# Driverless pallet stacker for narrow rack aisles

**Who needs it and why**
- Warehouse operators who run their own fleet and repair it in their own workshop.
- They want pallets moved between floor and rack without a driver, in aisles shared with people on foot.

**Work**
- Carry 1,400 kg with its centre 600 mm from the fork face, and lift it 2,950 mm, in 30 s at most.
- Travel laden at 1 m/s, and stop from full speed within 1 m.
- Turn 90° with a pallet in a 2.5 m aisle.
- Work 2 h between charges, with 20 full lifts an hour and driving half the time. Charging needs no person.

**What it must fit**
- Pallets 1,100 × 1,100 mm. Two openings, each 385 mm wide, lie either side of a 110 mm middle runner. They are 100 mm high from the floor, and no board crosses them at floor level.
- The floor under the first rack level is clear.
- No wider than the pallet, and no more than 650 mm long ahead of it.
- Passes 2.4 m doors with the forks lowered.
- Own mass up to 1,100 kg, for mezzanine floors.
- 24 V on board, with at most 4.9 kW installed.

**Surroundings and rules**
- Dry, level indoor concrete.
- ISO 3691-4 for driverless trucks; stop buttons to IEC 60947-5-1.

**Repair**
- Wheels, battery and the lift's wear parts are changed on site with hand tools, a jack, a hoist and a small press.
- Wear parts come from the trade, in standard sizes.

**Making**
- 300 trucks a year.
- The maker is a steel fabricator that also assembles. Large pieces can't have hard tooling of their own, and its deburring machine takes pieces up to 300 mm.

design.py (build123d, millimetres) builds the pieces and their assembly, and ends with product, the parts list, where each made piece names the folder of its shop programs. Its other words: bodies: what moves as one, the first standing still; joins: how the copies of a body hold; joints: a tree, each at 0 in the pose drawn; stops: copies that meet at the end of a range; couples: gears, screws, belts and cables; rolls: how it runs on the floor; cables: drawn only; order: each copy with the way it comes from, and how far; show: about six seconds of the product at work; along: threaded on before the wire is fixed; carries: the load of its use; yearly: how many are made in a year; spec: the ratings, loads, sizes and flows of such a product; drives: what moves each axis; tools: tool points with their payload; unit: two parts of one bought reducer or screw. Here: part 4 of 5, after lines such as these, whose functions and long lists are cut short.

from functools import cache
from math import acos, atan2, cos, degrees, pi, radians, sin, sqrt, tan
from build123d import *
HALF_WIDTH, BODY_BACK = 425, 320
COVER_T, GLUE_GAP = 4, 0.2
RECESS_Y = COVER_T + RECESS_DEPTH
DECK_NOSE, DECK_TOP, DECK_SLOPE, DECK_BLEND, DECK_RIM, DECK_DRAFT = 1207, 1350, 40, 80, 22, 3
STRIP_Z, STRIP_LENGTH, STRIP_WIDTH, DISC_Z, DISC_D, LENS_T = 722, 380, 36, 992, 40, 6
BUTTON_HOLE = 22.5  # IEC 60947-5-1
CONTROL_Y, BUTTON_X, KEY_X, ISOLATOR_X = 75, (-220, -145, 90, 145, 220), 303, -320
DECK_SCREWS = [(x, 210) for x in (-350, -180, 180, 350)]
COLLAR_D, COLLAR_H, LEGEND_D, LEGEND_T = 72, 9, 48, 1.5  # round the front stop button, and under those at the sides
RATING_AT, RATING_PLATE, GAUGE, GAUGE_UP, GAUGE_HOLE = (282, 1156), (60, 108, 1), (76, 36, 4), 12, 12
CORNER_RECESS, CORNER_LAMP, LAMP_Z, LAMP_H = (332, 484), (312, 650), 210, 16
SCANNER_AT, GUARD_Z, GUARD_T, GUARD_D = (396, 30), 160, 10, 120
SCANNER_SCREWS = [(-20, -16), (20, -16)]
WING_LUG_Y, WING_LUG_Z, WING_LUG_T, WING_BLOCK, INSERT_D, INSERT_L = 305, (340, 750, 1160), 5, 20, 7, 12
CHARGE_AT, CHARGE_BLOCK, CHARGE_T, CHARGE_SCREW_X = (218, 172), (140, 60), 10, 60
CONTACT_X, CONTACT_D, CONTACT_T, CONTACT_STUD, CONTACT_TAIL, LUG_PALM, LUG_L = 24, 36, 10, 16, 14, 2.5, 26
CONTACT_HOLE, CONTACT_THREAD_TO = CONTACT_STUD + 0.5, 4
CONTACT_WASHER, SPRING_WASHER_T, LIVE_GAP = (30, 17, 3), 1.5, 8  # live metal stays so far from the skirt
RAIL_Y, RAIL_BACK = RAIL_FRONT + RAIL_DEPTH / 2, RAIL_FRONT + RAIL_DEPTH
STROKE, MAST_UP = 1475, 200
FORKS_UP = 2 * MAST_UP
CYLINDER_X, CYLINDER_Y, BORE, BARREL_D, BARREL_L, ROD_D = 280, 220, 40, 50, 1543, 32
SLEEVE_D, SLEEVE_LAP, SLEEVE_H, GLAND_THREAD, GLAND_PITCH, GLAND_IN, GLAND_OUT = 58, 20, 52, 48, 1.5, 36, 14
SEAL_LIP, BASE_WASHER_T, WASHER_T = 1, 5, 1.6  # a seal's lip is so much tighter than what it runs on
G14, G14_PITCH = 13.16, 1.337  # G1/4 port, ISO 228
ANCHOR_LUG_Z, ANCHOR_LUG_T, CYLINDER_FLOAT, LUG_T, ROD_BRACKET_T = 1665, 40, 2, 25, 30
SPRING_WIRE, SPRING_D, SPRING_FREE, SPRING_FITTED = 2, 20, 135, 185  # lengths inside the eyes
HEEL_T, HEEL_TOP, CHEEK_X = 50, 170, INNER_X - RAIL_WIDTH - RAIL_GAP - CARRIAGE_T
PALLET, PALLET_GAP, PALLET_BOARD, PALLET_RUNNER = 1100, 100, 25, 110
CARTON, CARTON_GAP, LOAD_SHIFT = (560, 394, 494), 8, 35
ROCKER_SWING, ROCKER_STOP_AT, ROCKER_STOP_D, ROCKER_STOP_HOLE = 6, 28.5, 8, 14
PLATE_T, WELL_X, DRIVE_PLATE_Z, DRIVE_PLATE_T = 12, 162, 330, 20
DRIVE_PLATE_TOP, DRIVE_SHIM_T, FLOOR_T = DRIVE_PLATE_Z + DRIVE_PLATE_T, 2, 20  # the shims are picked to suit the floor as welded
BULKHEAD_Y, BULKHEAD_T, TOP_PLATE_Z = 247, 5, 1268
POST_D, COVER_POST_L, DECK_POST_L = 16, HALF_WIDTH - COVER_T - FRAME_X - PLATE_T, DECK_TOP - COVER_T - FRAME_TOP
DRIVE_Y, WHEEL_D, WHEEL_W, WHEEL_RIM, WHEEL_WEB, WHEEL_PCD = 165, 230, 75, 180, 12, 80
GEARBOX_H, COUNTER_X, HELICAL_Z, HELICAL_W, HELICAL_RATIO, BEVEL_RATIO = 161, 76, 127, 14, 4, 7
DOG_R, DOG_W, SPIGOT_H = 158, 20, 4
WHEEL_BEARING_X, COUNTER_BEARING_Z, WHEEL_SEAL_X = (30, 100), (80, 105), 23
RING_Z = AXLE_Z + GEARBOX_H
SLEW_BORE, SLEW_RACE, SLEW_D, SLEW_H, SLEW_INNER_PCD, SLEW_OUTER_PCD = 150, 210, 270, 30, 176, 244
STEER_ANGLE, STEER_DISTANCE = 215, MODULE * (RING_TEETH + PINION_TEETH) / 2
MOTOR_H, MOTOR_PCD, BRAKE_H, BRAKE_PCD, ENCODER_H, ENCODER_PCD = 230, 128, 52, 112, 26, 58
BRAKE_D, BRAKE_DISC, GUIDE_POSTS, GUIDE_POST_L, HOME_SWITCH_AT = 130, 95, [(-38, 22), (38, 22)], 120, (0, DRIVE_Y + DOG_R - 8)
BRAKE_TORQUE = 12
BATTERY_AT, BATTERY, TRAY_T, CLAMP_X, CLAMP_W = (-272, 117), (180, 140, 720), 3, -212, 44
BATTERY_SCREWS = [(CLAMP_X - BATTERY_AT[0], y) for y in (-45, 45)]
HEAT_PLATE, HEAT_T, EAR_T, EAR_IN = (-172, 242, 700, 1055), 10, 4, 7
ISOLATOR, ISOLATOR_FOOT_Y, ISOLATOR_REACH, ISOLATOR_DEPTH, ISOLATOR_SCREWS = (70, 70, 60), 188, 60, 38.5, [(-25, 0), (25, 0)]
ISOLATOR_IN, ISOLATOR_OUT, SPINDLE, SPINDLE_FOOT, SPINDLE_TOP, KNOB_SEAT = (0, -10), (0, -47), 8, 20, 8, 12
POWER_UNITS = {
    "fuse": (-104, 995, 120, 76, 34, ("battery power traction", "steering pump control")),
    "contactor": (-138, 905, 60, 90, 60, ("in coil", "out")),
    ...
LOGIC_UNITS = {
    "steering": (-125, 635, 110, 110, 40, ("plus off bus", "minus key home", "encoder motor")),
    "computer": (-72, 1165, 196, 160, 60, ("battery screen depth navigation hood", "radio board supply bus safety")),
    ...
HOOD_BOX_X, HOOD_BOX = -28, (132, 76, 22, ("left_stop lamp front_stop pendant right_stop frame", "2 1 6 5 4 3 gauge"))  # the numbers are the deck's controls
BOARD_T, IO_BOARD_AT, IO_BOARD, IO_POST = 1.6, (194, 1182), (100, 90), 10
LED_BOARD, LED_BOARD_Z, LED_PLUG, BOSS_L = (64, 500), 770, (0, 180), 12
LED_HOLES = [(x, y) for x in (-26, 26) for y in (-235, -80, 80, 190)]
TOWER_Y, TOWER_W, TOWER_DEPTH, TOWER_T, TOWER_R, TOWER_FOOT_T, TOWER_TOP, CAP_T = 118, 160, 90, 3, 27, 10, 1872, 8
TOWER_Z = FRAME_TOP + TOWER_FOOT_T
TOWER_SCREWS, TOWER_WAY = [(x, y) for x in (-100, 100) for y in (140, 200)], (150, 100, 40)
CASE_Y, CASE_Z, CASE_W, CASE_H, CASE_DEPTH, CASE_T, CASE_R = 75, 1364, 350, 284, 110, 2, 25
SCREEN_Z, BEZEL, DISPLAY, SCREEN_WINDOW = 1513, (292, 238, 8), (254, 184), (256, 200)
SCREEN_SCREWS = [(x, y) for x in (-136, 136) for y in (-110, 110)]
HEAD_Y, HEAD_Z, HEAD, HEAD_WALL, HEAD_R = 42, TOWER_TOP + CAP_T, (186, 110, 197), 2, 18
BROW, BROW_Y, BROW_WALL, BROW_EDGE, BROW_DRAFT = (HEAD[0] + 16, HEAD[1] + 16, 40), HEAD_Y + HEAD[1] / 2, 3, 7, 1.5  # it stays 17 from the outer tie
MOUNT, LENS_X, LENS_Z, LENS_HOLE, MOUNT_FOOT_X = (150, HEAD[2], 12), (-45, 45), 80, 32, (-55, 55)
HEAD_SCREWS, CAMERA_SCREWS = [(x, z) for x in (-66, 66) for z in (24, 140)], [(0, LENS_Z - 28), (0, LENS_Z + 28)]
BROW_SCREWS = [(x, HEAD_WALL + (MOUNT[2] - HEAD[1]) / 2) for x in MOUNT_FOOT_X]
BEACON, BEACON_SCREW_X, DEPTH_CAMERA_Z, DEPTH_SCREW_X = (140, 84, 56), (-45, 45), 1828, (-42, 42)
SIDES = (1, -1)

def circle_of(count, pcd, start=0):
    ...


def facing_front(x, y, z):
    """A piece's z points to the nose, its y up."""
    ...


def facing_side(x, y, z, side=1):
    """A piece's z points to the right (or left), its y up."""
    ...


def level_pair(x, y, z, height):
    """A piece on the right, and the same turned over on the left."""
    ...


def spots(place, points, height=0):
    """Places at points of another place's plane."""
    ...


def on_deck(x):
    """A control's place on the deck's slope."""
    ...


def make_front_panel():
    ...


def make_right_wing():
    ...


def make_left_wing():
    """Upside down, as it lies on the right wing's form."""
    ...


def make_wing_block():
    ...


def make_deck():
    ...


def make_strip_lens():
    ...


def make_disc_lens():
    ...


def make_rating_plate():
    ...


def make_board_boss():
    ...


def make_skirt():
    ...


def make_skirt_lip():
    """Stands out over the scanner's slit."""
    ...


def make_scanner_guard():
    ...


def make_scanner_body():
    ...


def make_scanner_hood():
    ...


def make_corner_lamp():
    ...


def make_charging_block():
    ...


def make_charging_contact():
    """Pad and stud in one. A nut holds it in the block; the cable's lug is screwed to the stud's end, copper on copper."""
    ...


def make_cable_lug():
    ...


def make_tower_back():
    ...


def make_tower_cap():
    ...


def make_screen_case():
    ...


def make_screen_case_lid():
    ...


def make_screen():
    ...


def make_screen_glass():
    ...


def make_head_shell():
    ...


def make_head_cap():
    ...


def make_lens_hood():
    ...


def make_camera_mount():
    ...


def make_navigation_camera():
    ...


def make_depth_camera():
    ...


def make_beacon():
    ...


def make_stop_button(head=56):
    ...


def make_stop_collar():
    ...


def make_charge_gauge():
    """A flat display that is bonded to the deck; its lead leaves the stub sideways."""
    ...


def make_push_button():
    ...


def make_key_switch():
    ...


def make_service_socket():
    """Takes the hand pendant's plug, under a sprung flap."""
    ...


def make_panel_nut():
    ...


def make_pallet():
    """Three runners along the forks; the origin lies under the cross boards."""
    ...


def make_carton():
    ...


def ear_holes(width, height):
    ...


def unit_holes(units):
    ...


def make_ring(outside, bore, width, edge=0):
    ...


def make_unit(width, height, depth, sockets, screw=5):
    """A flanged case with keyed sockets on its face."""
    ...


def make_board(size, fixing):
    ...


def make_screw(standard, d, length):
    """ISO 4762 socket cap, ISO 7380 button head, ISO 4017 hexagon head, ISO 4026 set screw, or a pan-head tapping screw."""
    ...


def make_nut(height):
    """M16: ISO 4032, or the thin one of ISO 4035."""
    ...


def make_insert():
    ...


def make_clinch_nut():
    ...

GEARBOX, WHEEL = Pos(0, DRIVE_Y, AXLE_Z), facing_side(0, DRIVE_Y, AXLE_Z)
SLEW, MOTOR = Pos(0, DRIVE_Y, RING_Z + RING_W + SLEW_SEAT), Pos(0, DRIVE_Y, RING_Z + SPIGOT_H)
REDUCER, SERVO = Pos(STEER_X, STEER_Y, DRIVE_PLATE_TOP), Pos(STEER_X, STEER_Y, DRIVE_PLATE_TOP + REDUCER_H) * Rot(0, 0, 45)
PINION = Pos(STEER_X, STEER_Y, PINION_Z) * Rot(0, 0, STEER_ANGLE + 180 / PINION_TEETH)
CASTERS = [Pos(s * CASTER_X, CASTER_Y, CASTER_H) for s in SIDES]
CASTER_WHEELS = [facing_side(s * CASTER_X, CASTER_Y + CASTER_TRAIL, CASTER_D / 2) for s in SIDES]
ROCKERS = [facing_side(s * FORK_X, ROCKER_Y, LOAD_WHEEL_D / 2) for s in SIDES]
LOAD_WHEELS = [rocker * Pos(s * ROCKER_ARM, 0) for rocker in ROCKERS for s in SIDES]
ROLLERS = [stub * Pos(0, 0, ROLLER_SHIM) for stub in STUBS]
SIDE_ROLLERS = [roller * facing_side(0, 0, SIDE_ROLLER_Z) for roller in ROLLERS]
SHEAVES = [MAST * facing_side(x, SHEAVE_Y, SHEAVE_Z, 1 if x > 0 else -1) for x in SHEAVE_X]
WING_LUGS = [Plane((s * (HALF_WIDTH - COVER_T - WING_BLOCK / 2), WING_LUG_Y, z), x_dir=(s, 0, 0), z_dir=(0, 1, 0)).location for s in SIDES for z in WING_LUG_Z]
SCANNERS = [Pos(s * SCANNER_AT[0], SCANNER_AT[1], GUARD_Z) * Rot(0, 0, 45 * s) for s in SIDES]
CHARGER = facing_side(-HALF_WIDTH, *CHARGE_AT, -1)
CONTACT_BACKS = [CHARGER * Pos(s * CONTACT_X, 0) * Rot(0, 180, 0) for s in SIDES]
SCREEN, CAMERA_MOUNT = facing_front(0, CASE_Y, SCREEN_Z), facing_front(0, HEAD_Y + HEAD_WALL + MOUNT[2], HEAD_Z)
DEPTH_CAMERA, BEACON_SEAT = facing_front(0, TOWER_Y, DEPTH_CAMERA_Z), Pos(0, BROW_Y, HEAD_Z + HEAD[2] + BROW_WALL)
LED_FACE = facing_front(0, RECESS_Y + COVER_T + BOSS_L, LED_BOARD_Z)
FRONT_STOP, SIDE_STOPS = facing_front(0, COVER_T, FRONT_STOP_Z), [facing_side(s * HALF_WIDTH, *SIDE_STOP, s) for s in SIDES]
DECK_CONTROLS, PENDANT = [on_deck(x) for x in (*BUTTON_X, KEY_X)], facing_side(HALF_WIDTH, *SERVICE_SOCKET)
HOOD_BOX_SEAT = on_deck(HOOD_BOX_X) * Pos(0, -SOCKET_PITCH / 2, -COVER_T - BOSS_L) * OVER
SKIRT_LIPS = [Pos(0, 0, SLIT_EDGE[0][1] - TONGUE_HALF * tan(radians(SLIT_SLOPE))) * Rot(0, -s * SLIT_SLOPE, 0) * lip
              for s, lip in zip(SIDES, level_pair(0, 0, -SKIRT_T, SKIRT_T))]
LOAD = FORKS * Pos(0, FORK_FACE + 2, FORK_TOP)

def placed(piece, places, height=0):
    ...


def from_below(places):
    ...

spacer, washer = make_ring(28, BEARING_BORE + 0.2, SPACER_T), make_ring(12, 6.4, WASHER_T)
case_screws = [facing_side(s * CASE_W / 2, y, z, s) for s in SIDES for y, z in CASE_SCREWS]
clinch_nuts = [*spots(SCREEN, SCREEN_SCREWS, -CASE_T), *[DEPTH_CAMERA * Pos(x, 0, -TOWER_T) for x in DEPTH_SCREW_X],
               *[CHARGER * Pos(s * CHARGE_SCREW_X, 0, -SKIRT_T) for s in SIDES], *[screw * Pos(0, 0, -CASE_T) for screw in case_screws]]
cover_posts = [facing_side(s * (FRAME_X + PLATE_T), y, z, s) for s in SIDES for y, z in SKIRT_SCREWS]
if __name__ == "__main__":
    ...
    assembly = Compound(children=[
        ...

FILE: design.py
        facing_front(0, TOWER_Y + TOWER_DEPTH, TOWER_Z) * make_tower_back(),  # Tower back-1
        Pos(0, 0, TOWER_TOP) * make_tower_cap(),  # Tower cap-1
        *placed(make_screw("ISO4762", 8, 20), from_below(spots(Pos(0, 0, TOP_PLATE_Z), TOWER_SCREWS))),  # Tower screw
        Pos(0, CASE_Y, CASE_Z) * make_screen_case(),  # Screen case-1
        *placed(make_screen_case_lid(), [Pos(0, CASE_Y, z) for z in (CASE_Z - CASE_T, CASE_Z + CASE_H)]),  # Screen case lid
        SCREEN * make_screen(),  # Screen-1
        SCREEN * make_screen_glass(),  # Screen glass-1
        *placed(make_screw("ISO7380", 4, 12), spots(SCREEN, SCREEN_SCREWS, BEZEL[2])),  # Screen screw
        *placed(make_screw("ISO7380", 4, 8), case_screws),  # Case screw
        CAMERA_MOUNT * make_camera_mount(),  # Camera mount-1
        *placed(make_screw("ISO7380", 5, 20), from_below(Pos(x, HEAD_Y + HEAD_WALL + MOUNT[2] / 2, TOWER_TOP) for x in MOUNT_FOOT_X)),  # Mount screw
        CAMERA_MOUNT * Pos(0, LENS_Z) * make_navigation_camera(),  # Navigation camera-1
        *placed(make_screw("ISO4762", 4, 12), from_below(spots(CAMERA_MOUNT, CAMERA_SCREWS, -EAR_T))),  # Camera screw
        Pos(0, HEAD_Y, HEAD_Z) * make_head_shell(),  # Head shell-1
        *placed(make_screw("ISO7380", 4, 12), spots(CAMERA_MOUNT, HEAD_SCREWS, MOUNT[2] + HEAD_WALL)),  # Head screw
        *placed(make_lens_hood(), [facing_front(x, HEAD_Y, HEAD_Z + LENS_Z) for x in LENS_X]),  # Lens hood
        BEACON_SEAT * Pos(0, 0, -BROW[2]) * make_head_cap(),  # Head cap-1
        *placed(make_screw("ISO7380", 5, 16), spots(BEACON_SEAT, BROW_SCREWS)),  # Cap screw
        BEACON_SEAT * make_beacon(),  # Beacon-1
        *placed(make_screw("ISO7380", 4, 12), from_below(BEACON_SEAT * Pos(x, 0, -BROW_WALL) for x in BEACON_SCREW_X)),  # Beacon screw
        DEPTH_CAMERA * make_depth_camera(),  # Depth camera-1
        *placed(make_screw("ISO7380", 4, 10), [DEPTH_CAMERA * Pos(x, 0, EAR_T) for x in DEPTH_SCREW_X]),  # Depth camera screw

        Location() * make_skirt(),  # Skirt-1
        *placed(make_skirt_lip(), SKIRT_LIPS),  # Skirt lip
        *placed(make_scanner_guard(), SCANNERS),  # Scanner guard
        *placed(make_scanner_body(), SCANNERS),  # Scanner
        *placed(make_scanner_hood(), SCANNERS),  # Scanner hood
        *placed(make_screw("ISO7380", 4, 16), [spot for scanner in SCANNERS for spot in spots(scanner, SCANNER_SCREWS, GUARD_T)]),  # Scanner screw
        *placed(make_corner_lamp(), level_pair(0, 0, LAMP_Z, LAMP_H)),  # Corner lamp
        CHARGER * make_charging_block(),  # Charging block-1
        *placed(make_charging_contact(), [CHARGER * Pos(s * CONTACT_X, 0) for s in SIDES]),  # Charging contact
        *placed(make_ring(*CONTACT_WASHER), CONTACT_BACKS),  # Contact washer
        *placed(make_nut(8), CONTACT_BACKS, CONTACT_WASHER[2]),  # Contact nut
        *placed(make_cable_lug(), CONTACT_BACKS, CONTACT_TAIL),  # Cable lug
        *placed(make_ring(14, 6.4, SPRING_WASHER_T), CONTACT_BACKS, CONTACT_TAIL + LUG_PALM),  # Lug washer
        *placed(make_screw("ISO4762", 6, 16), CONTACT_BACKS, CONTACT_TAIL + LUG_PALM + SPRING_WASHER_T),  # Contact screw
        *placed(make_screw("ISO7380", 4, 16), [CHARGER * Pos(s * CHARGE_SCREW_X, 0, CHARGE_T) for s in SIDES]),  # Charging block screw
        *placed(make_clinch_nut(), from_below(clinch_nuts)),  # Clinch nut
        Location() * make_front_panel(),  # Front panel-1
        Location() * make_right_wing(),  # Right wing-1
        Rot(0, 180, 0) * make_left_wing(),  # Left wing-1
        facing_side(HALF_WIDTH, *RATING_AT) * make_rating_plate(),  # Rating plate-1
        *placed(make_wing_block(), WING_LUGS, -WING_BLOCK),  # Wing block
        *placed(make_insert(), WING_LUGS),  # Wing insert
        *placed(washer, WING_LUGS, WING_LUG_T),  # Wing washer
        *placed(make_screw("ISO7380", 6, 16), WING_LUGS, WING_LUG_T + WASHER_T),  # Wing screw
        Location() * make_deck(),  # Deck-1
        *placed(washer, cover_posts, COVER_POST_L + COVER_T),  # Cover washer
        *placed(washer, spots(Pos(0, 0, DECK_TOP), DECK_SCREWS)),  # Deck washer
        *placed(make_screw("ISO7380", 6, 16), cover_posts, COVER_POST_L + COVER_T + WASHER_T),  # Cover screw
        *placed(make_screw("ISO7380", 6, 16), spots(Pos(0, 0, DECK_TOP), DECK_SCREWS, WASHER_T)),  # Deck screw
        facing_front(0, RECESS_Y + COVER_T, STRIP_Z) * make_strip_lens(),  # Strip lens-1
        facing_front(0, RECESS_Y + COVER_T, DISC_Z) * make_disc_lens(),  # Disc lens-1
        *placed(make_board_boss(), spots(LED_FACE, LED_HOLES) + spots(HOOD_BOX_SEAT, ear_holes(*HOOD_BOX[:2]), -BOSS_L)),  # Board boss
        LED_FACE * Pos(0, 0, -BOARD_T) * make_board(LED_BOARD, LED_HOLES),  # LED board-1
        *placed(make_screw("TAPPING", 2.9, 9.5), from_below(spots(LED_FACE, LED_HOLES, -BOARD_T))),  # LED board screw
        HOOD_BOX_SEAT * make_unit(*HOOD_BOX, screw=3),  # Hood junction box-1
        *placed(make_screw("TAPPING", 2.9, 13), spots(HOOD_BOX_SEAT, ear_holes(*HOOD_BOX[:2]), EAR_T)),  # Hood box screw
        FRONT_STOP * make_stop_collar(),  # Stop collar-1
        FRONT_STOP * Pos(0, 0, LEGEND_T) * make_stop_button(56),  # Front stop button-1
        *placed(make_ring(LEGEND_D, BUTTON_HOLE, LEGEND_T), SIDE_STOPS),  # Legend disc
        *placed(make_stop_button(36), SIDE_STOPS, LEGEND_T),  # Side stop button
        *placed(make_push_button(), DECK_CONTROLS[:-1]),  # Push button
        DECK_CONTROLS[-1] * make_key_switch(),  # Key switch-1
        on_deck(0) * Pos(0, GAUGE_UP) * make_charge_gauge(),  # Charge display-1

        PENDANT * make_service_socket(),  # Service socket-1
        *placed(make_panel_nut(), [FRONT_STOP, *SIDE_STOPS, PENDANT, *DECK_CONTROLS], -COVER_T - 6),  # Panel nut

        LOAD * Pos(0, PALLET / 2) * make_pallet(),  # Pallet-1
        *placed(make_carton(), [LOAD * Pos(LOAD_SHIFT + s * (CARTON[0] + CARTON_GAP) / 2, row * (CARTON[1] + CARTON_GAP), 2 * PALLET_BOARD + layer * CARTON[2])
                                for layer in range(2) for row in range(3) for s in SIDES]),  # Carton
    ])


# ---------------------------------------------------------------- pieces
GREY, BLACK, ORANGE, ZINC = "#333741 paint", "#1d1f24 paint", "#dc3a16 paint", "zinc steel"
S355, S235, C45 = "structural steel S355", "mild steel S235", "steel C45"
PITCH = {3: 0.5, 4: 0.7, 5: 0.8, 6: 1, 8: 1.25, 10: 1.5, 12: 1.75, 16: 2}
GEARBOX_UNIT = "vertical wheel gearbox 28:1, helical and spiral bevel, 400 N m"
REDUCER_UNIT = "steering servo 24 V 200 W with two-channel absolute encoder and planetary reducer 50:1"
PUMP_UNIT = "hydraulic power pack 24 V 3 kW, 10 L/min, 6 L tank, with check, relief and proportional lowering valves and pressure sensor"
CASTER_UNIT, SLEW_UNIT = "sprung swivel castor 130 x 55, 400 kg", "four-point slewing bearing 150 x 270 x 34, sealed"
MOTOR_UNIT, BRAKE_UNIT = "AC traction motor 24 V 1.5 kW 2800 rpm", f"spring-applied brake 24 V, size 10, with springs for {BRAKE_TORQUE} N m"
WHEEL_BEARING_UNIT = "ball bearing 6204-2RS 20 x 47 x 14"
SHEAVE_BEARING_UNIT = "double-row ball bearing 4204-2RS 20 x 47 x 18, 12.5 kN static"
ROLLER_UNIT = "combined mast roller bearing 45 x 89.6 x 30 with side roller, sealed"
SCANNER_UNIT, SCREEN_UNIT = "laser scanner 270 degrees 24 V 4 W", "touch screen 12 inch 24 V 15 W"


def made(material, finish, *names, **more):
    return {name: {"folder": name.lower().replace(" ", "_"), "material": material, "finish": finish, **more} for name in names}


def bought(what, finish, grams, material="steel", **more):
    return {"bought": what, "finish": finish, "grams": grams, "material": material, **more}


def thread(d, start, end, male=False, pitch=None):
    return {"male": male, "d": d, "pitch": pitch or PITCH[d], "from": list(start), "to": list(end)}


def tapped(d, points, top, bottom):
    return [thread(d, (x, y, top), (x, y, bottom)) for x, y in points]


def barrel(d, pitch, top, bottom):
    return [thread(d, (0, 0, top), (0, 0, bottom), True, pitch)]


def control(what, finish, grams):
    return bought(what, finish, grams, "PA6", threads=barrel(22, 1, 0, -38))


STANDARD = {
    "Pin set screw": "ISO4026 M6x20", "Caster screw": "ISO4762 M10x20", "Wheel bolt": "ISO4017 M12x25", "Ring gear screw": "ISO4762 M8x65",
    "Slewing screw": "ISO4762 M12x45", "Motor screw": "ISO4762 M6x20", "Brake screw": "ISO4762 M6x65", "Encoder screw": "ISO4762 M3x10",
    "Reducer screw": "ISO4762 M6x20", "Pinion screw": "ISO4762 M5x16", "Guard screw": "ISO7380 M6x12",
    "Piston screw": "ISO4762 M12x70", "Rod bolt": "ISO4017 M12x50", "Stop screw": "ISO4762 M8x30", "Battery stop screw": "ISO4762 M6x30",
    "Isolator screw": "ISO4762 M5x12", "Knob screw": "ISO4762 M4x30", "Case screw": "ISO7380 M4x8", "Hood box screw": "TAPPING 2.9x13",
    "Base screw": "ISO4762 M8x16", "Anchor clip": "DIN6799 5", "Clip screw": "ISO4762 M4x6", "Anchor nut": "ISO4032 M16", "Junction screw": "ISO4762 M5x12", "Wire end screw": "ISO4762 M4x10",
    "Height encoder screw": "ISO4762 M5x12", "Pump screw": "ISO4762 M8x140", "Clamp screw": "ISO4762 M5x8", "Heat plate screw": "ISO4762 M5x16",
    "Power unit screw": "ISO4762 M5x12", "Logic unit screw": "ISO4762 M5x10", "Fan screw": "ISO4762 M4x30", "Board screw": "ISO4762 M3x16",
    "Battery screw": "ISO4762 M8x16", "Tower screw": "ISO4762 M8x20", "Screen screw": "ISO7380 M4x12", "Mount screw": "ISO7380 M5x20", "Camera screw": "ISO4762 M4x12",
    "Cap screw": "ISO7380 M5x16", "Head screw": "ISO7380 M4x12", "Beacon screw": "ISO7380 M4x12", "Depth camera screw": "ISO7380 M4x10", "Scanner screw": "ISO7380 M4x16",
    "Contact screw": "ISO4762 M6x16", "Charging block screw": "ISO7380 M4x16", "Cover screw": "ISO7380 M6x16", "Deck screw": "ISO7380 M6x16",
    "LED board screw": "TAPPING 2.9x9.5", "Gland O-ring": "ORING 40x2",
    "Clinch nut": "CLINCH M4", "Wing insert": "INSERT M6x12", "Wing screw": "ISO7380 M6x16", "Wing washer": "ISO7089 M6", "Contact washer": "ISO7089 M16", "Cover washer": "ISO7089 M6",
    "Deck washer": "ISO7089 M6", "Contact nut": "ISO4035 M16", "Drive plate screw": "ISO4762 M12x40", "Guide screw": "ISO4762 M6x16"}

PIECES = {
    **made(S355, BLACK, "Cross beam", "Side plate", "Well plate", "Well back", "Steering stop", "Caster plate", "Drive plate", "Bulkhead", "Top plate",
           "Pump bracket", "Cable bracket", "Cable arm", "Wing lug", "Cover post", "Bay floor", "Leg gusset", "Lower tie", "Tie spacer", "Cable keeper",
           "Deck post", "Leg", "Leg cheek", "Leg nose", "Bumper shelf", "Mast seat", "Outer rail", "Outer tie",
           "Cylinder base", "Cylinder barrel", "Anchor lug", "Inner rail", "Inner tie", "Rod bracket", "Roller stub", "Sheave lug",
           "Carriage plate", "Heel bar", "Carriage cheek", "Carriage brace", "Anchor block", "Fork", "Fork rib"),
    **made(S355, BLACK, "Cylinder sleeve", threads=[thread(GLAND_THREAD, (0, 0, SLEEVE_H), (0, 0, SLEEVE_H - 21), False, GLAND_PITCH)]),
    **made(S235, BLACK, "Battery tray", "Isolator bracket", "Bumper rail", "Fork nose", "Fork conduit",
           "Tower foot", "Tower column", "Tower back", "Tower cap", "Screen case", "Screen case lid"),
    **made(S235, GREY, "Skirt", "Skirt lip", "Scanner guard", "Mast guard"),
    **made(S235, ZINC, "Battery clamp", "Battery stop", "Mast shim", "Lead guide"),
    **made(S355, ZINC, "Rocker plate", "Carriage stop"),
    **made(C45, "blackened steel", "Rocker pin", "Load axle", "Sheave", "Cable sheave", "Sheave pin"),
    **made("alloy steel 42CrMo4", "steel", "Ring gear", "Steering pinion"),
    **made("alloy steel 42CrMo4", ZINC, "Chain anchor"),
    **made("hardened shaft steel", "chrome", "Cylinder rod"),
    **made("cast iron", "steel", "Piston"),
    **made("cast iron", "steel", "Gland", threads=barrel(GLAND_THREAD, GLAND_PITCH, -4, -18)),
    **made("aluminium 6061-T6", "aluminium", "Heat plate", "Camera mount"),
    **made("ABS", GREY, "Front panel"),
    **made("ABS", "#2b2e36 paint", "Deck"),
    **made("ABS", ORANGE, "Right wing", "Left wing"),
    **made("ABS", "black plastic", "Board boss", "Wing block"),
    **made("acrylic", "#dfe3e8 plastic", "Strip lens", "Disc lens"),
    **made("aluminium 5052-H32", BLACK, "Head shell"),
    **made("aluminium 5052-H32", "aluminium", "Rating plate"),
    **made("aluminium 6061-T6", BLACK, "Lens hood"),
    **made("ABS", "#2b2e36 plastic", "Head cap"),
    **made("phenolic laminate", "black plastic", "Charging block"),
    **made("copper", "copper", "Charging contact", threads=barrel(CONTACT_STUD, PITCH[CONTACT_STUD], CONTACT_THREAD_TO, -CONTACT_TAIL)),
    **made("rubber NBR", "black rubber", "Pump pad"),
    **made("FR4", "green plastic", "Output board", "LED board"),
    **{name: {"bought": what} for name, what in STANDARD.items()},
    "Mast bolt": {"bought": "ISO4017 M16x30", "finish": "blackened steel"},
    "Safety edge": bought("contact safety edge 50 x 18, 8k2", "black rubber", 450, "rubber EPDM"),
    "Load wheel": bought("polyurethane load wheel 85 x 70 on a steel core", "#8a3a1c plastic", 1050),
    "Rocker stop": bought("hardened pull dowel ISO 8735 8 x 20, M5 inside", "steel", 7, "bearing steel 100Cr6", threads=tapped(5, [(0, 0)], 0, -8)),
    "Chain end": bought("end links of leaf chain BL534", "blackened steel", 55),
    "Roller shim": bought("shim ring DIN 988 45 x 55 x 2", "steel", 12),
    "Anchor pin": bought("hardened anchor pin for leaf chain BL534, 6 x 29", "blackened steel", 7, "bearing steel 100Cr6"),
    "Wheel bearing inner": bought(WHEEL_BEARING_UNIT, "steel", 35),
    "Wheel bearing outer": bought(WHEEL_BEARING_UNIT, "steel", 75),
    "Sheave bearing inner": bought(SHEAVE_BEARING_UNIT, "steel", 45),
    "Sheave bearing outer": bought(SHEAVE_BEARING_UNIT, "steel", 95),
    "Breather": bought("sintered breather plug M5", "brass", 3, "brass", threads=barrel(5, PITCH[5], 0, -5)),
    "Sealing ring": bought("copper sealing washer DIN 7603 12 x 18 x 1.5", "copper", 2, "copper"),
    "Pad sleeve": bought("steel spacer 8.4 x 16 x 8", ZINC, 9),
    "Floor grommet": bought("sleeve grommet 26 x 32 x 20", "black rubber", 9, "rubber EPDM"),
    "Cable gland": bought("cable gland M16 x 1.5, long thread, for 4 to 8 mm", "black plastic", 9, "PA6", threads=barrel(16, 1.5, 0, -PLATE_T)),
    "Cable clip": bought("P-clip for a 6 mm cable", ZINC, 3),
    "Lead clip": bought("P-clip for a 4 mm cable", ZINC, 2),
    "Eye bolt": bought("eye bolt M6 x 10", ZINC, 25, threads=barrel(6, PITCH[6], 0, -10)),
    "Cable spring": bought(f"extension spring {SPRING_WIRE} x {SPRING_D} with eyes, free length {SPRING_FREE}, 0.56 N/mm", ZINC, 72, "spring steel"),
    "Cable grip": bought("wire mesh cable grip with offset eye, for 5 to 7 mm", ZINC, 15),
    "Cable lug": bought("tubular copper cable lug 16 mm2, M6", "copper", 9, "copper"),
    "Lug washer": bought("conical washer DIN 6796 M6, drawn flat", ZINC, 1.5, "spring steel"),
    "Drive plate shim": bought("shim ring 13 x 24 x 2", "steel", 5),
    "Guide post": bought("hexagon standoff M6 x 120, male and female", ZINC, 80,
                         threads=barrel(6, PITCH[6], 0, -10) + tapped(6, [(0, 0)], GUIDE_POST_L, GUIDE_POST_L - 14)),
    "Rod guide band": bought("guide tape 1.5 x 9.7 of bronze-filled PTFE, cut for a 32 mm rod", "#6b4a2b plastic", 4, "PTFE", flexible=True),
    "Piston guide band": bought("guide tape 1.5 x 9.7 of bronze-filled PTFE, cut for a 40 mm bore", "#6b4a2b plastic", 5, "PTFE", flexible=True),
    "Wheel shim": bought("shim ring DIN 988 20 x 28 x 2", "steel", 4),
    "Sheave shim": bought("shim ring DIN 988 20 x 28 x 2", "steel", 4),
    "Clip shim": bought("shim ring DIN 988 20 x 28 x 2", "steel", 4),
    "Caster top": bought(CASTER_UNIT, ZINC, 1100),
    "Caster fork": bought(CASTER_UNIT, ZINC, 1550),
    "Caster wheel": bought(CASTER_UNIT, "black plastic", 2300),
    "Gearbox housing": bought(GEARBOX_UNIT, "#50555c paint", 14500, "cast iron",
                              threads=tapped(8, circle_of(8, SLEW_INNER_PCD, 22.5), GEARBOX_H, GEARBOX_H - 16)
                              + tapped(6, circle_of(4, MOTOR_PCD, 45), GEARBOX_H + SPIGOT_H, GEARBOX_H - 12)),
    "Wheel shaft": bought(GEARBOX_UNIT, "steel", 3570, threads=tapped(12, circle_of(5, WHEEL_PCD), WHEEL_WEB / 2, 22)),
    "Taper roller bearing": bought(GEARBOX_UNIT, "steel", 330),
    "Shaft seal": bought(GEARBOX_UNIT, "black rubber", 30, "rubber NBR"),
    "Countershaft": bought(GEARBOX_UNIT, "steel", 1470),
    "Countershaft bearing": bought(GEARBOX_UNIT, "steel", 110),
    "Input pinion": bought(GEARBOX_UNIT, "steel", 50),
    "Drive wheel": bought("polyurethane drive wheel 230 x 75 on an iron centre", "#8a3a1c plastic", 6500, "cast iron"),
    "Slewing inner ring": bought(SLEW_UNIT, "steel", 4050),
    "Slewing outer ring": bought(SLEW_UNIT, "steel", 4980, threads=tapped(12, circle_of(6, SLEW_OUTER_PCD, STEER_ANGLE + 30), SLEW_H + 4, 4)),
    "Traction stator": bought(MOTOR_UNIT, "aluminium", 12500, threads=tapped(6, circle_of(3, BRAKE_PCD, 90), MOTOR_H, MOTOR_H - 16)),
    "Traction rotor": bought(MOTOR_UNIT, "steel", 5600),
    "Brake": bought(BRAKE_UNIT, "blackened steel", 3600,
                    threads=tapped(3, circle_of(2, ENCODER_PCD), BRAKE_H, BRAKE_H - 10) + tapped(6, GUIDE_POSTS, BRAKE_H, BRAKE_H - 12)),
    "Brake disc": bought(BRAKE_UNIT, "steel", 270),
    "Motor encoder": bought("two-channel incremental encoder 24 V, 1024 pulses", "black plastic", 90, "PA6"),
    "Reducer housing": bought(REDUCER_UNIT, "aluminium", 1500),
    "Reducer output": bought(REDUCER_UNIT, "steel", 800, threads=tapped(5, [(0, 0)], 0.5, 16)),
    "Reducer sun": bought(REDUCER_UNIT, "steel", 10),
    "Steering stator": bought(REDUCER_UNIT, BLACK, 900),
    "Steering rotor": bought(REDUCER_UNIT, "steel", 320),
    "Pinion key": bought("parallel key DIN 6885 B 5 x 5 x 20", "steel", 4),
    "Pinion washer": bought("shaft end washer 5.3 x 25 x 2", ZINC, 7),
    "Base washer": bought("shaft end washer 8.4 x 30 x 5", ZINC, 25),
    "Home switch": bought("inductive sensor M12 x 90, 24 V", "nickel", 40, "brass", threads=barrel(12, 1, 0, RING_Z + 2 - DRIVE_PLATE_TOP)),
    "Mast roller hub": bought(ROLLER_UNIT, "steel", 480),
    "Side roller": bought(ROLLER_UNIT, "steel", 75),
    "Mast roller": bought(ROLLER_UNIT, "steel", 760),
    "Rod seal": bought("rod seal 32 x 39 x 6", "black rubber", 3, "rubber NBR"),
    "Wiper": bought("wiper seal 32 x 38 x 4", "black rubber", 2, "rubber NBR"),
    "Piston seal": bought("piston seal 40 x 33 x 7, polyurethane 94 Shore A, for 40 MPa", "black rubber", 4, "TPU"),
    "Burst valve": bought("hose burst valve, taper thread R1/4", ZINC, 60, threads=barrel(G14, G14_PITCH, 0, -11)),
    "Circlip": bought("circlip DIN 471 20 x 1.2", "blackened steel", 2, "spring steel"),
    "Fork tip sensor": bought("photoelectric sensor M12, 24 V", "nickel", 25, "brass", threads=barrel(12, 1, 0, -6)),
    "Pallet sensor": bought("photoelectric sensor M18, 24 V", "nickel", 65, "brass", threads=barrel(18, 1, 0, -HEEL_T)),
    "Junction box": bought("sensor junction box 24 V, 4 ports", "black plastic", 220, "PA6"),
    "Height encoder": bought("two-channel draw-wire encoder 3.5 m, 24 V", "aluminium", 600, "aluminium"),
    "Valve block": bought(PUMP_UNIT, "aluminium", 3400, "aluminium"),
    "Pump motor": bought(PUMP_UNIT, BLACK, 12500),
    "Gear pump": bought(PUMP_UNIT, "aluminium", 1500, "aluminium"),
    "Oil tank": bought(PUMP_UNIT, "#e6e2d2 plastic", 5500, "HDPE"),
    "Battery": bought("LiFePO4 battery 24 V 135 Ah with BMS protection, thermistor, current shunt, CAN port and a fused, switched charging port", "#2d4f86 paint", 44000,
                      threads=tapped(8, BATTERY_SCREWS, BATTERY[2], BATTERY[2] - 16)),
    "Traction controller": bought("AC traction controller 24 V 200 A with precharge and safe torque off", "black plastic", 1700, "aluminium"),
    "Steering controller": bought("servo driver 24 V 30 A with precharge and safe torque off", "black plastic", 500, "aluminium"),
    "Pump controller": bought("pump and valve controller 24 V 250 A with precharge and safe torque off", "black plastic", 1300, "aluminium"),
    "Main contactor": bought("sealed contactor 24 V 400 A with mirror contact", "#c9c9c4 plastic", 550, "PA6"),
    "Fuse box": bought("fuse box 24 V: 300 A time-lag, 20 A and 3 x 10 A", "#a02020 plastic", 260, "PA6"),
    "Branch fuse box": bought("fuse box 24 V with minus bar: 2 x 200 A time-lag and 40 A", "#a02020 plastic", 450, "PA6"),
    "Hood socket": bought("junction box 24 V with a 32-pole latching socket", "black plastic", 140, "PA6"),
    "Hood junction box": bought("junction box 24 V, 13 ports", "black plastic", 200, "PA6"),
    "Converter": bought("isolated DC converter 24 V to 24 V 240 W", "aluminium", 450, "aluminium"),
    "Computer": bought("vehicle computer 24 V 60 W with two CAN ports", "#8d9299 paint", 2400, "aluminium"),
    "Safety controller": bought("two-channel safety controller 24 V 6 W", "#e8c418 plastic", 400, "PA6"),
    "Radio": bought("WLAN client and network switch 24 V 6 W", "#2d4f86 paint", 250, "aluminium"),
    "Sounder": bought("sounder 24 V 2 W", "black plastic", 90, "ABS"),
    "Fan": bought("fan 80 mm 24 V 2 W with finger guard", "black plastic", 90, "PBT-GF30"),
    "Grommet": bought("cable grommet 32 x 40 x 5", "black rubber", 8, "rubber EPDM"),
    "Board spacer": bought("spacer 3.2 x 6 x 10", "white plastic", 0.3, "PA6"),
    "Screen": bought(SCREEN_UNIT, BLACK, 1900, "aluminium"),
    "Screen glass": bought(SCREEN_UNIT, "#d6ecf7 plastic", 230, "PC"),
    "Navigation camera": bought("stereo navigation camera 24 V 5 W", "#10131c plastic", 420, "aluminium"),
    "Depth camera": bought("depth camera 24 V 5 W", "black plastic", 220, "aluminium"),
    "Beacon": bought("LED beacon 24 V 4 W with brass inserts", "#d8202c plastic", 220, "PC", threads=tapped(4, [(x, 0) for x in BEACON_SCREW_X], 0, 12)),
    "Scanner": bought(SCANNER_UNIT, "#3a68b8 paint", 190, "aluminium", threads=tapped(4, SCANNER_SCREWS, 0, -10)),
    "Scanner hood": bought(SCANNER_UNIT, "black plastic", 60, "PC"),
    "Corner lamp": bought("silicone LED light strip 16 x 9, 24 V 3 W", "#dfe3e8 plastic", 60, "silicone"),
    "Front stop button": control("emergency stop button 22 mm, 56 mm head, 2 NC, 24 V", "#d0282e plastic", 70),
    "Side stop button": control("emergency stop button 22 mm, 36 mm head, 2 NC, 24 V", "#d0282e plastic", 50),
    "Stop collar": bought("collar 72 mm for a 22 mm stop button", "black plastic", 10, "PA6"),
    "Legend disc": bought("backing disc 48 mm for a 22 mm stop button", "#e8a818 plastic", 2, "PA6"),
    "Charge display": bought("flat battery charge display 24 V 0.5 W", "#dfe3e8 plastic", 16, "PC"),
    "Push button": control("push button 22 mm, 24 V", "#c4c8cc plastic", 30),
    "Key switch": control("key switch 22 mm, 24 V", "chrome", 60),
    "Service socket": control("pendant socket 22 mm with flap, 24 V", "black plastic", 45),
    "Isolator": bought("rotary battery isolator switch 24 V 400 A, load-breaking, with brass inserts", "black plastic", 520, "PA6",
                       threads=tapped(5, ISOLATOR_SCREWS, 0, -12) + tapped(4, [(0, 0)], ISOLATOR_DEPTH - SPINDLE_TOP, ISOLATOR_DEPTH - SPINDLE_TOP - 12)),
    "Isolator knob": bought("knob 70 mm for an 8 mm square spindle", "black plastic", 70, "PA6"),
    "Panel nut": bought("panel nut M22 x 1", "black plastic", 3, "PA6", threads=[thread(22, (0, 0, 0), (0, 0, 6), False, 1)]),
    "Pallet": bought("wooden pallet 1100 x 1100", "#9a7040 paint", 22000, "pine", prop=True),
    "Carton": bought("carton 560 x 394 x 494", "#b08d5c paint", 1200, "card", prop=True),
}


def c(name, *numbers):
    """Names of copies: c("Pin") is the first, c("Pin", 2, 3) those two."""
    return [f"{name}-{k}" for k in numbers or (1,)]


def every(name, count, share=0):
    """So many copies; share 1 gives the next so many."""
    return c(name, *range(share * count + 1, (share + 1) * count + 1))


def one_each(*names, number=1):
    return [f"{name}-{number}" for name in names]


def pairs(*names):
    return [copy for name in names for copy in c(name, 1, 2)]


def joined(how, these, those):
    """Each of these to its even share of those."""
    return [[a, those[k * len(those) // len(these)], how] for k, a in enumerate(these)]


# ---------------------------------------------------------------- bodies and joints
ROLLER_CARRIERS = ["inner mast"] * 4 + ["carriage"] * 4
SHEAVE_COPIES = pairs("Sheave") + c("Cable sheave")
BODIES = {
    "frame": c("Cross beam"),
    "drive unit": [*one_each("Gearbox housing", "Shaft seal", "Ring gear", "Slewing inner ring", "Traction stator", "Brake", "Motor encoder", "Lead guide"),
                   *pairs("Taper roller bearing", "Countershaft bearing", "Encoder screw"), *every("Ring gear screw", 8), *every("Motor screw", 4),
                   *every("Brake screw", 3), *pairs("Guide post", "Guide screw"), *c("Grommet", 3)],
    "drive wheel": [*one_each("Wheel shaft", "Drive wheel"), *every("Wheel bolt", 5)],
    "countershaft": c("Countershaft"),
    "traction rotor": one_each("Traction rotor", "Input pinion", "Brake disc"),
    "steering pinion": one_each("Reducer output", "Steering pinion", "Pinion key", "Pinion washer", "Pinion screw"),
    "steering rotor": one_each("Steering rotor", "Reducer sun"),
    "inner mast": [*one_each("Inner tie", "Lower tie", "Cable keeper"),
                   *pairs("Inner rail", "Tie spacer", "Rod bracket", "Piston", "Piston seal", "Piston guide band", "Sealing ring", "Piston screw", "Cylinder rod", "Rod bolt"),
                   *every("Carriage stop", 4), *every("Stop screw", 8), *every("Sheave lug", 6), *every("Sheave bearing inner", 6), *every("Sheave shim", 6),
                   *every("Sheave pin", 3), *every("Clip shim", 3), *every("Circlip", 3), *every("Roller stub", 4), *every("Roller shim", 4), *every("Mast roller hub", 4)],
    "carriage": [*one_each("Carriage plate", "Heel bar", "Carriage brace", "Pallet sensor", "Junction box", "Wire end screw", "Cable arm", "Cable clip"),
                 *every("Clip screw", 3), *pairs("Lead clip", "Fork conduit"),
                 *pairs("Carriage cheek", "Anchor block", "Fork", "Fork nose", "Fork tip sensor", "Junction screw"), *every("Fork rib", 4),
                 *every("Roller stub", 4, 1), *every("Roller shim", 4, 1), *every("Mast roller hub", 4, 1), *every("Anchor nut", 4, 1),
                 *[copy for name in ("Chain anchor", "Chain end", "Anchor pin", "Anchor clip") for copy in c(name, 3, 4)], *c("Pallet"), *every("Carton", 12)],
    **{f"mast roller {k}": c("Mast roller", k) for k in range(1, 9)},
    **{f"side roller {k}": c("Side roller", k) for k in range(1, 9)},
    **{f"sheave {k + 1}": [SHEAVE_COPIES[k], *every("Sheave bearing outer", 2, k)] for k in range(3)},
    **{f"rocker {k + 1}": every("Rocker plate", 2, k) + every("Load axle", 2, k) + every("Wheel bearing inner", 4, k) + every("Wheel shim", 4, k) for k in range(2)},
    **{f"load wheel {k + 1}": c("Load wheel", k + 1) + every("Wheel bearing outer", 2, k) for k in range(4)},
    **{f"caster {k}": c("Caster fork", k) for k in (1, 2)},
    **{f"caster wheel {k}": c("Caster wheel", k) for k in (1, 2)},
}
X, Y, Z = (1, 0, 0), (0, 1, 0), (0, 0, 1)
LEFT, FRONT, DOWN = (-1, 0, 0), (0, -1, 0), (0, 0, -1)
OVER_DECK, UNDER_DECK = [list(s * on_deck(0).z_axis.direction) for s in SIDES]
MAST_RANGE = [-MAST_UP, STROKE - MAST_UP]


def hinge(body, on, place, axis, **more):
    return {"name": body, "type": "hinge", "on": on, "moves": body, "at": list(place.position), "axis": axis, **more}


JOINTS = [
    hinge("drive unit", "frame", SLEW, Z, name="steering", range=[-90, 90]),  # the welded stops stand 3 degrees further
    hinge("drive wheel", "drive unit", WHEEL, X),
    {"name": "lift", "type": "slide", "on": "frame", "moves": "inner mast", "at": [CYLINDER_X, CYLINDER_Y, ANCHOR_LUG_Z], "axis": Z, "range": MAST_RANGE},
    {"name": "carriage", "type": "slide", "on": "inner mast", "moves": "carriage", "at": [0, RAIL_Y, FORKS_UP + 300], "axis": Z, "range": MAST_RANGE},
    hinge("countershaft", "drive unit", GEARBOX * Pos(COUNTER_X, 0, COUNTER_BEARING_Z[1]), Z),
    hinge("traction rotor", "drive unit", MOTOR, Z),
    hinge("steering pinion", "frame", REDUCER, Z),
    hinge("steering rotor", "frame", SERVO, Z),
    *[hinge(f"mast roller {k + 1}", ROLLER_CARRIERS[k], place, X) for k, place in enumerate(ROLLERS)],
    *[hinge(f"side roller {k + 1}", ROLLER_CARRIERS[k], place, Y) for k, place in enumerate(SIDE_ROLLERS)],
    *[hinge(f"sheave {k + 1}", "inner mast", place, X) for k, place in enumerate(SHEAVES)],
    *[hinge(f"rocker {k + 1}", "frame", place, X, range=[-ROCKER_SWING, ROCKER_SWING]) for k, place in enumerate(ROCKERS)],
    *[hinge(f"load wheel {k + 1}", f"rocker {k // 2 + 1}", place, X) for k, place in enumerate(LOAD_WHEELS)],
    *[hinge(f"caster {k + 1}", "frame", place, Z) for k, place in enumerate(CASTERS)],
    *[hinge(f"caster wheel {k + 1}", f"caster {k + 1}", place, X) for k, place in enumerate(CASTER_WHEELS)],
]

# Welds are MAG fillets; the screen case is TIG welded. The hood is bonded with methacrylate.
# Screws in metal get medium locking compound, the burst valves' threads sealant.
# Legs, leg gussets, the cross beam's ends, rod brackets, tie spacers, forks, fork ribs and the carriage plate
# are welded right through, on ground bevels that aren't drawn
JOINS = [
    *joined("weld", pairs("Side plate", "Well plate", "Leg", "Mast seat") + c("Well back"), c("Cross beam")),
    *joined("weld", pairs("Side plate", "Well plate") + one_each("Bulkhead", "Battery tray", "Well back"), c("Bay floor")),
    *[join for name in ("Cross beam", "Well back", "Bay floor") for join in joined("weld", every("Leg gusset", 4), c(name))],
    *joined("weld", pairs("Side plate"), c("Bulkhead")),
    *joined("weld", pairs("Side plate") + every("Deck post", 4) + one_each("Bulkhead", "Isolator bracket"), c("Top plate")),
    *joined("weld", pairs("Well plate"), c("Well back")),
    *[join for name in ("Steering stop", "Caster plate", "Bumper shelf") for join in joined("weld", pairs(name), pairs("Well plate"))],
    *[join for name in ("Caster plate", "Bumper shelf", "Mast seat") for join in joined("weld", pairs(name), pairs("Side plate"))],
    *joined("weld", every("Cover post", 4), pairs("Side plate")),
    *joined("weld", every("Wing lug", 6), pairs("Side plate")),
    *joined("weld", c("Cable bracket"), c("Bulkhead")),
    *joined("weld", c("Pump bracket"), c("Side plate")),
    *joined("weld", pairs("Bumper rail"), pairs("Bumper shelf")),
    *joined("weld", every("Leg cheek", 4), pairs("Leg")),
    *joined("weld", every("Leg cheek", 4), pairs("Leg nose")),
    *joined("weld", pairs("Outer rail"), c("Outer tie")),
    *joined("weld", pairs("Anchor lug"), pairs("Outer rail")),
    *[join for name in ("Cylinder base", "Cylinder sleeve") for join in joined("weld", pairs(name), pairs("Cylinder barrel"))],
    *joined("weld", pairs("Inner rail"), c("Inner tie")),
    *joined("weld", pairs("Tie spacer"), pairs("Inner rail")),
    *joined("weld", pairs("Tie spacer"), c("Lower tie")),
    *joined("weld", pairs("Rod bracket"), pairs("Inner rail")),
    *joined("weld", c("Roller stub", 1, 3, 2, 4, 5, 7, 6, 8), pairs("Inner rail", "Carriage cheek")),
    *joined("weld", every("Sheave lug", 6) + pairs("Rod bracket") + c("Cable keeper"), c("Inner tie")),
    *joined("weld", pairs("Carriage cheek", "Fork") + c("Carriage plate") + every("Fork rib", 4), c("Heel bar")),
    *joined("weld", pairs("Carriage cheek") + c("Carriage brace"), c("Carriage plate")),
    *joined("weld", pairs("Carriage cheek") + c("Cable arm"), c("Carriage brace")),
    *joined("weld", pairs("Anchor block"), pairs("Carriage cheek")),
    *joined("weld", every("Fork rib", 4), pairs("Fork")),
    *joined("weld", pairs("Fork nose"), pairs("Fork")),
    *joined("weld", pairs("Fork conduit"), c("Fork rib", 2, 3)),  # stitched, near the fork's neutral axis
    *joined("weld", one_each("Tower foot", "Tower back", "Tower cap", "Screen case"), c("Tower column")),
    *joined("weld", pairs("Screen case lid"), c("Screen case")),
    *joined("weld", pairs("Scanner guard", "Skirt lip"), c("Skirt")),
    *joined("press", every("Wheel bearing outer", 8), every("Load wheel", 4)),
    *joined("press", c("Load axle", 1, 2, 1, 2, 3, 4, 3, 4), every("Rocker plate", 4)),
    *joined("press", every("Sheave bearing outer", 6), SHEAVE_COPIES),
    *joined("press", every("Mast roller hub", 8), every("Roller stub", 8)),
    *joined("press", every("Rocker stop", 4), every("Leg cheek", 4)),
    *joined("press", every("Clinch nut", 12), c("Screen case", 1, 1) + one_each("Tower column", "Skirt") + c("Screen case", 1, 1)),
    *joined("press", every("Wing insert", 6), every("Wing block", 6)),  # knurled and set with heat
    *joined("press", pairs("Floor grommet"), c("Bay floor")),
    *joined("snap", every("Anchor clip", 4), every("Anchor pin", 4)),
    *joined("linked", every("Chain end", 4), every("Anchor pin", 4)),
    *joined("linked", one_each("Eye bolt", "Cable grip"), c("Cable spring")),
    *joined("press", one_each("Input pinion", "Brake disc"), c("Traction rotor")),  # the pinion is keyed, and the disc floats on a spline
    *joined("snap", every("Circlip", 3), every("Sheave pin", 3)),
    *joined("glue", one_each("Right wing", "Left wing", "Deck", "Strip lens", "Disc lens") + every("Board boss", 8), c("Front panel")),
    *joined("glue", every("Board boss", 4, 2) + c("Charge display"), c("Deck")),
    *joined("glue", c("Rating plate"), c("Right wing")),
    *joined("glue", every("Wing block", 6), one_each("Right wing", "Left wing")),
    *joined("glue", pairs("Safety edge"), pairs("Bumper rail")),
    *joined("glue", pairs("Lens hood"), c("Head shell")),
    *joined("glue", pairs("Corner lamp"), c("Skirt")),
    *joined("rests", c("Pallet", 1, 1), pairs("Fork")),  # it stays on the floor for the forks' last 10 mm
    *joined("rests", every("Carton", 6), c("Pallet")),
    *joined("rests", every("Carton", 6, 1), every("Carton", 6)),
]


# ---------------------------------------------------------------- order of assembly
def put(copies, way=None, travel=150):
    return {"put": copies, "from": way, "travel": travel} if way else {"put": copies}


def put_by(copies, *path):
    return {"put": copies, "path": path}


def built(name, steps, way, travel):
    """A group that is built aside and then fitted."""
    return [{"group": name, "steps": steps}, put([f"@{name}"], way, travel)]


def from_outside(copies, travel=150):
    """The first half from the right, the second from the left."""
    return [put(copies[:len(copies) // 2], X, travel), put(copies[len(copies) // 2:], LEFT, travel)]


def bearings(kind, k, first, second):
    return [put(one_each(f"{kind} bearing inner", f"{kind} bearing outer", number=2 * k + n), way, 40) for n, way in ((1, first), (2, second))]


def rollers(first):
    """The four rollers of one stage, each on its shim."""
    return [put(copies, way, 60) for n, way in enumerate((X, LEFT, X, LEFT), first)
            for copies in (c("Roller shim", n), one_each("Mast roller hub", "Mast roller", "Side roller", number=n))]


def rocker_steps(k):
    wheels = [step for n in (2 * k, 2 * k + 1) for step in built(f"load wheel {n + 1}", [
        put(c("Load wheel", n + 1)), *bearings("Wheel", n, X, LEFT), put(c("Load axle", n + 1), X), *from_outside(every("Wheel shim", 2, n))], X, 60)]
    return built(f"rocker {k + 1}", [put(c("Rocker plate", 2 * k + 2)), *wheels, put(c("Rocker plate", 2 * k + 1), X)], Z, 200)


def anchor_steps(n):
    return [*built(f"anchor {n}", [put(c("Chain anchor", n)), put(c("Chain end", n), Z), put(c("Anchor pin", n), LEFT), put(c("Anchor clip", n), FRONT, 30),
                                   put(c("Anchor nut", 2 * n - 1), DOWN)], Z, 600), put(c("Anchor nut", 2 * n), DOWN)]


def cylinder_steps(n):  # the seals are closed rings, stretched or folded into their grooves
    return built(f"cylinder {n}", [
        put(c("Cylinder barrel", n)), put(c("Cylinder base", n), DOWN), put(c("Cylinder sleeve", n), Z), put(c("Breather", n), (LEFT, X)[n - 1]),
        *built(f"rod {n}", [put(c("Piston", n)), *[{"put": c(ring, n), "in_place": "opened"} for ring in ("Piston seal", "Piston guide band")],
                            put(c("Cylinder rod", n), Z), put(c("Sealing ring", n), DOWN), put(c("Piston screw", n), DOWN)], Z, 1500),
        *built(f"gland {n}", [put(c("Gland", n)), *[{"put": c(seal, n), "in_place": "opened"} for seal in ("Rod guide band", "Rod seal", "Wiper", "Gland O-ring")]],
               Z, 400)], Z, 1900)


# Each weldment is painted before anything but its clinch nuts is fitted. Chains are pinned, and hoses and cables laid, before the skirt goes on
ORDER = [
    put(c("Cross beam")), put(pairs("Leg"), Y), put(every("Leg cheek", 4), Y), put(pairs("Leg nose"), Y), put(pairs("Well plate"), Z),
    put(c("Well back"), Z, 400), put(pairs("Leg gusset"), Y), put(every("Leg gusset", 2, 1), Y),
    put(pairs("Steering stop"), Z), *from_outside(pairs("Side plate")), put(pairs("Mast seat"), Z), put(pairs("Caster plate"), FRONT, 300),
    put(c("Bay floor"), FRONT, 500), put(c("Bulkhead"), Z, 1000), put(c("Battery tray"), FRONT, 300), put(c("Pump bracket"), FRONT, 300),
    put(c("Top plate"), Z), put(every("Deck post", 4) + c("Isolator bracket"), Z), put(c("Cable bracket"), FRONT, 300), *from_outside(every("Cover post", 4)),
    *from_outside(every("Wing lug", 6)), *from_outside(pairs("Bumper shelf"), 400),
    put(pairs("Bumper rail"), FRONT, 400),
    *rocker_steps(0), *rocker_steps(1), *from_outside(pairs("Rocker pin")), put(every("Pin set screw", 4), Z), *from_outside(c("Rocker stop", 1, 3, 2, 4), 60),
    put_by(every("Drive plate shim", 6), (0, 0, 10), (0, -400, 0)), put(c("Drive plate"), FRONT, 500),
    put_by(every("Drive plate screw", 4), (0, 0, 60), (0, -300, 0)), put(c("Drive plate screw", 5, 6), Z, 1000),
    *built("drive unit", [
        put(one_each("Gearbox housing", "Wheel shaft", "Shaft seal", "Countershaft", "Input pinion") + pairs("Taper roller bearing", "Countershaft bearing")),
        put(c("Ring gear"), Z), put(one_each("Slewing inner ring", "Slewing outer ring"), Z), put(every("Ring gear screw", 8), Z),
        put(one_each("Traction stator", "Traction rotor"), Z), put(every("Motor screw", 4), Z, 300), put(one_each("Brake", "Brake disc"), Z),
        put(every("Brake screw", 3), Z), put(c("Motor encoder"), Z), put(pairs("Encoder screw"), Z), put(c("Drive wheel"), LEFT, 250),
        put(every("Wheel bolt", 5), LEFT)], DOWN, 700),
    put_by(c("Slewing screw", 1, 2, 3, 6), (0, 0, 320), (0, -300, 0)), put_by(c("Slewing screw", 4, 5), (0, 0, 60), (0, 1300, 0)),
    *built("steering gear", [put(one_each("Reducer housing", "Reducer output", "Reducer sun", "Steering stator", "Steering rotor")),
                             put(c("Pinion key"), list(PINION.x_axis.direction), 60)], Z, 150),
    put_by(every("Reducer screw", 4), (0, 0, 280), (0, -300, 0)), put(c("Steering pinion"), DOWN, 320), put(c("Pinion washer"), DOWN, 320), put(c("Pinion screw"), DOWN, 320),
    put_by(pairs("Guide post"), (0, 0, 50), (0, -300, 0)), put(c("Lead guide"), FRONT, 300), put_by(pairs("Guide screw") + c("Grommet", 3), (0, 0, 30), (0, -300, 0)),
    put(c("Home switch"), Z), put(c("Height encoder"), Y, 1200), put(pairs("Height encoder screw"), Z, 300),
    *built("outer mast", [put(c("Outer tie")), put(pairs("Outer rail"), Y), put(pairs("Anchor lug"), FRONT)], Z, 1400),
    put(every("Mast shim", 4), Y, 200), *from_outside(every("Mast bolt", 16)), *anchor_steps(1), *anchor_steps(2),
    *cylinder_steps(1), *cylinder_steps(2), put_by(pairs("Base washer"), (0, 0, -30), (0, 60, 0), (0, 0, -300)), put(pairs("Base screw"), DOWN, 340),
    *[put_by(c("Burst valve", n), (-20 * s, 0, 0), (0, 0, 60), (0, -300, 0)) for n, s in zip((1, 2), SIDES)],
    *[put(one_each("Caster top", "Caster fork", "Caster wheel", number=n), DOWN, 300) for n in (1, 2)], put(every("Caster screw", 8), DOWN, 250),
    *built("inner mast", [
        put(c("Inner tie")), put(c("Cable keeper"), DOWN), put(c("Sheave lug", 1, 2, 5), X, 350), put(c("Sheave lug", 3, 4, 6), LEFT, 350),
        *from_outside(pairs("Inner rail")), put(pairs("Tie spacer"), FRONT), put(c("Lower tie"), Y),
        *from_outside(c("Roller stub", 1, 3, 2, 4)), put(pairs("Rod bracket"), FRONT),
        *[step for k, (out, inward) in enumerate(((X, LEFT), (LEFT, X), (LEFT, X))) for step in (
            *built(f"sheave {k + 1}", [put([SHEAVE_COPIES[k]]), *bearings("Sheave", k, out, inward), put(c("Sheave shim", 2 * k + 1), out),
                                       put(c("Sheave shim", 2 * k + 2), inward)], DOWN, 200),
            put(c("Sheave pin", k + 1), inward, 75), *[put_by(c(name, k + 1), (10 * out[0], 0, 0), (0, -200, 0)) for name in ("Clip shim", "Circlip")])],
        *rollers(1),
        *built("carriage", [
            put(c("Heel bar")), put(c("Carriage plate"), Z), put(pairs("Carriage cheek"), FRONT), put(c("Carriage brace"), Z), put(c("Cable arm"), FRONT),
            put(pairs("Anchor block"), FRONT), *from_outside(c("Roller stub", 5, 7, 6, 8)), put(pairs("Fork"), Y), put(every("Fork rib", 4), DOWN), put(pairs("Fork nose"), DOWN),
            *[put_by(c("Fork conduit", n), (20 * s, 0, 0), (0, 0, -100)) for n, s in zip((1, 2), SIDES)],
            *rollers(5), *anchor_steps(3), *anchor_steps(4), put(pairs("Fork tip sensor"), FRONT),
            put(c("Pallet sensor"), FRONT, 300), put_by(c("Junction box"), (80, 0, 0), (0, -300, 0)), put(pairs("Junction screw"), FRONT, 300),
            put(c("Cable clip"), DOWN), put(c("Clip screw"), DOWN), put(c("Wire end screw"), DOWN),
            put(pairs("Lead clip"), FRONT, 300), put(c("Clip screw", 2, 3), FRONT, 300)], DOWN, 800),
        *from_outside(c("Carriage stop", 2, 1), 40), put(c("Carriage stop", 3, 4), Z, 60),
        *[put_by(every("Stop screw", 2, k), (-60 * s, 0, 0), (0, 300, 0)) for k, s in enumerate(2 * SIDES)]], Z, 2100),
    put(pairs("Rod bolt"), Z), *from_outside(pairs("Mast guard")), *from_outside(every("Guard screw", 4)),
    *built("tower", [
        put(c("Tower foot")), put(c("Tower column"), Z), put(c("Clinch nut", 5, 6), Y), put(c("Tower back"), Y), put(c("Screen case lid"), FRONT),
        *built("screen case", [put(c("Screen case")), put_by(every("Clinch nut", 4), (0, 20, 0), (0, 0, 320)),
                               *[put_by(every("Clinch nut", 2, 4 + k), (-20 * s, 0, 0), (0, 0, 320)) for k, s in enumerate(SIDES)]], Z, 600),
        put(c("Screen case lid", 2), FRONT), put(c("Tower cap"), Z), put(one_each("Screen", "Screen glass"), FRONT), put(every("Screen screw", 4), FRONT),
        *built("camera", [put(c("Camera mount")), put(c("Navigation camera"), Y), put(pairs("Camera screw"), Y)], Z, 100), put(pairs("Mount screw"), DOWN, 60),
        put(c("Depth camera"), FRONT), put(pairs("Depth camera screw"), FRONT), *from_outside(every("Case screw", 4)),
        put(c("Head shell"), Z, 250), put(every("Head screw", 4) + pairs("Lens hood"), FRONT),
        *built("head cap", [put(c("Head cap")), put(c("Beacon"), Z), put(pairs("Beacon screw"), DOWN)], Z, 100), put(pairs("Cap screw"), Z)], FRONT, 400),
    put(every("Tower screw", 4), DOWN),
    put(c("Grommet"), FRONT, 300), put_by(c("Grommet", 2), (0, 0, 30), (0, -300, 0)), put_by(pairs("Floor grommet"), (0, 0, 80), (0, -300, 0)),
    put_by(c("Cable gland"), (0, 0, 30), (0, 1500, 0)), put_by(c("Eye bolt"), (0, 0, 30), (0, 1500, 0)),
    {"put": c("Cable spring"), "in_place": "opened"}, {"put": c("Cable grip"), "in_place": "threaded"},
    put(c("Lead clip", 3, 4), Z, 200), put_by(c("Clip screw", 4, 5), (0, -15, 0), (0, 0, 100), (0, -300, 0)),
    put(c("Heat plate"), FRONT, 300), put(every("Heat plate screw", 4), FRONT, 300),
    put(one_each("Traction controller", "Pump controller", "Fuse box", "Branch fuse box", "Converter") + pairs("Main contactor"), FRONT, 300),
    put(every("Power unit screw", len(unit_holes(POWER_UNITS))), FRONT, 300),
    put(one_each("Steering controller", "Computer", "Safety controller", "Radio", "Sounder", "Hood socket", "Fan"), FRONT, 300),
    put(every("Logic unit screw", len(unit_holes(LOGIC_UNITS))) + pairs("Fan screw"), FRONT, 300),
    *built("output board", [put(c("Output board")), put(every("Board screw", 4), FRONT), put(every("Board spacer", 4), Y)], FRONT, 300),
    put(c("Pump pad"), FRONT, 300), put(pairs("Pad sleeve"), FRONT, 300),
    put(one_each("Valve block", "Pump motor", "Gear pump", "Oil tank"), FRONT, 300), put(pairs("Pump screw"), FRONT, 300),
    put_by(c("Isolator"), [32 * v for v in UNDER_DECK], (0, 0, -60), (0, -300, 0)), put(pairs("Isolator screw"), OVER_DECK),
    put(c("Battery"), FRONT, 300), put(c("Battery stop"), FRONT), put_by(pairs("Battery stop screw"), (0, 0, 40), (0, -300, 0)),

    put_by(c("Battery clamp"), (0, 0, 30), (0, -300, 0)), put(pairs("Clamp screw"), FRONT, 300), put_by(pairs("Battery screw"), (0, 0, 30), (0, -300, 0)),
    put(pairs("Safety edge"), FRONT, 400),
    *built("skirt", [
        put(c("Skirt")), put(c("Clinch nut", 7, 8), X, 60), put(pairs("Scanner guard", "Skirt lip"), DOWN),
        *[put(one_each("Scanner", "Scanner hood", number=n), DOWN) for n in (1, 2)],
        put(every("Scanner screw", 4), Z), put(c("Corner lamp"), (1, -1, 0)), put(c("Corner lamp", 2), (-1, -1, 0))], FRONT, 500),
    # The charging leads are drawn out through the skirt's window to be screwed on.
    {"group": "charger", "steps": [put(c("Charging block")), put(pairs("Charging contact"), LEFT),
                                   *[put(pairs(name), X) for name in ("Contact washer", "Contact nut", "Cable lug", "Lug washer", "Contact screw")]]},
    put_by(["@charger"], (-5, 0, 0), (0, 0, -6), (-100, 0, 0)), put(pairs("Charging block screw"), LEFT),
    *from_outside(every("Cover washer", 4)), *from_outside(every("Cover screw", 4)),
    *built("hood", [
        put(c("Front panel")), put(c("Deck"), Z), put(c("Right wing"), (1, -1, 0)), put(c("Left wing"), (-1, -1, 0)),
        put(every("Wing block", 6), Y), put(every("Wing insert", 6), Y), put(c("Rating plate"), X), put(c("Charge display"), OVER_DECK),
        put(c("Stop collar"), FRONT), *from_outside(pairs("Legend disc")),
        put(one_each("Strip lens", "Disc lens", "Front stop button"), FRONT), put(every("Board boss", 8), Y), put(c("LED board"), Y),
        put(every("LED board screw", 8) + c("Panel nut"), Y), *from_outside(pairs("Side stop button")), *from_outside(c("Panel nut", 3, 2), 60),
        put(c("Service socket"), X), put(c("Panel nut", 4), LEFT, 60), put(every("Push button", len(BUTTON_X)) + c("Key switch"), OVER_DECK),
        put(c("Panel nut", *range(5, 5 + len(DECK_CONTROLS))) + every("Board boss", 4, 2), UNDER_DECK, 60),
        put(c("Hood junction box"), UNDER_DECK), put(every("Hood box screw", 4), UNDER_DECK)], FRONT, 500),
    put(every("Wing washer", 6), Y), put(every("Wing screw", 6), Y),
    *[put_by(every(name, 2, k), (0, 0, 25), (-20 * s, 0, 0), (0, -300, 0)) for name in ("Deck washer", "Deck screw") for k, s in enumerate(SIDES)],
    put(c("Isolator knob"), OVER_DECK), put(c("Knob screw"), OVER_DECK),
    put(c("Pallet"), Y, 1300), put(every("Carton", 6), Y, 1400), put(every("Carton", 6, 1), Y, 1400),
]


# ---------------------------------------------------------------- cables, hoses and chains
RED, DARK, MOTOR_LEAD, SIGNAL, SAFETY, DATA = "red rubber", "black rubber", "orange rubber", "grey rubber", "yellow rubber", "blue rubber"
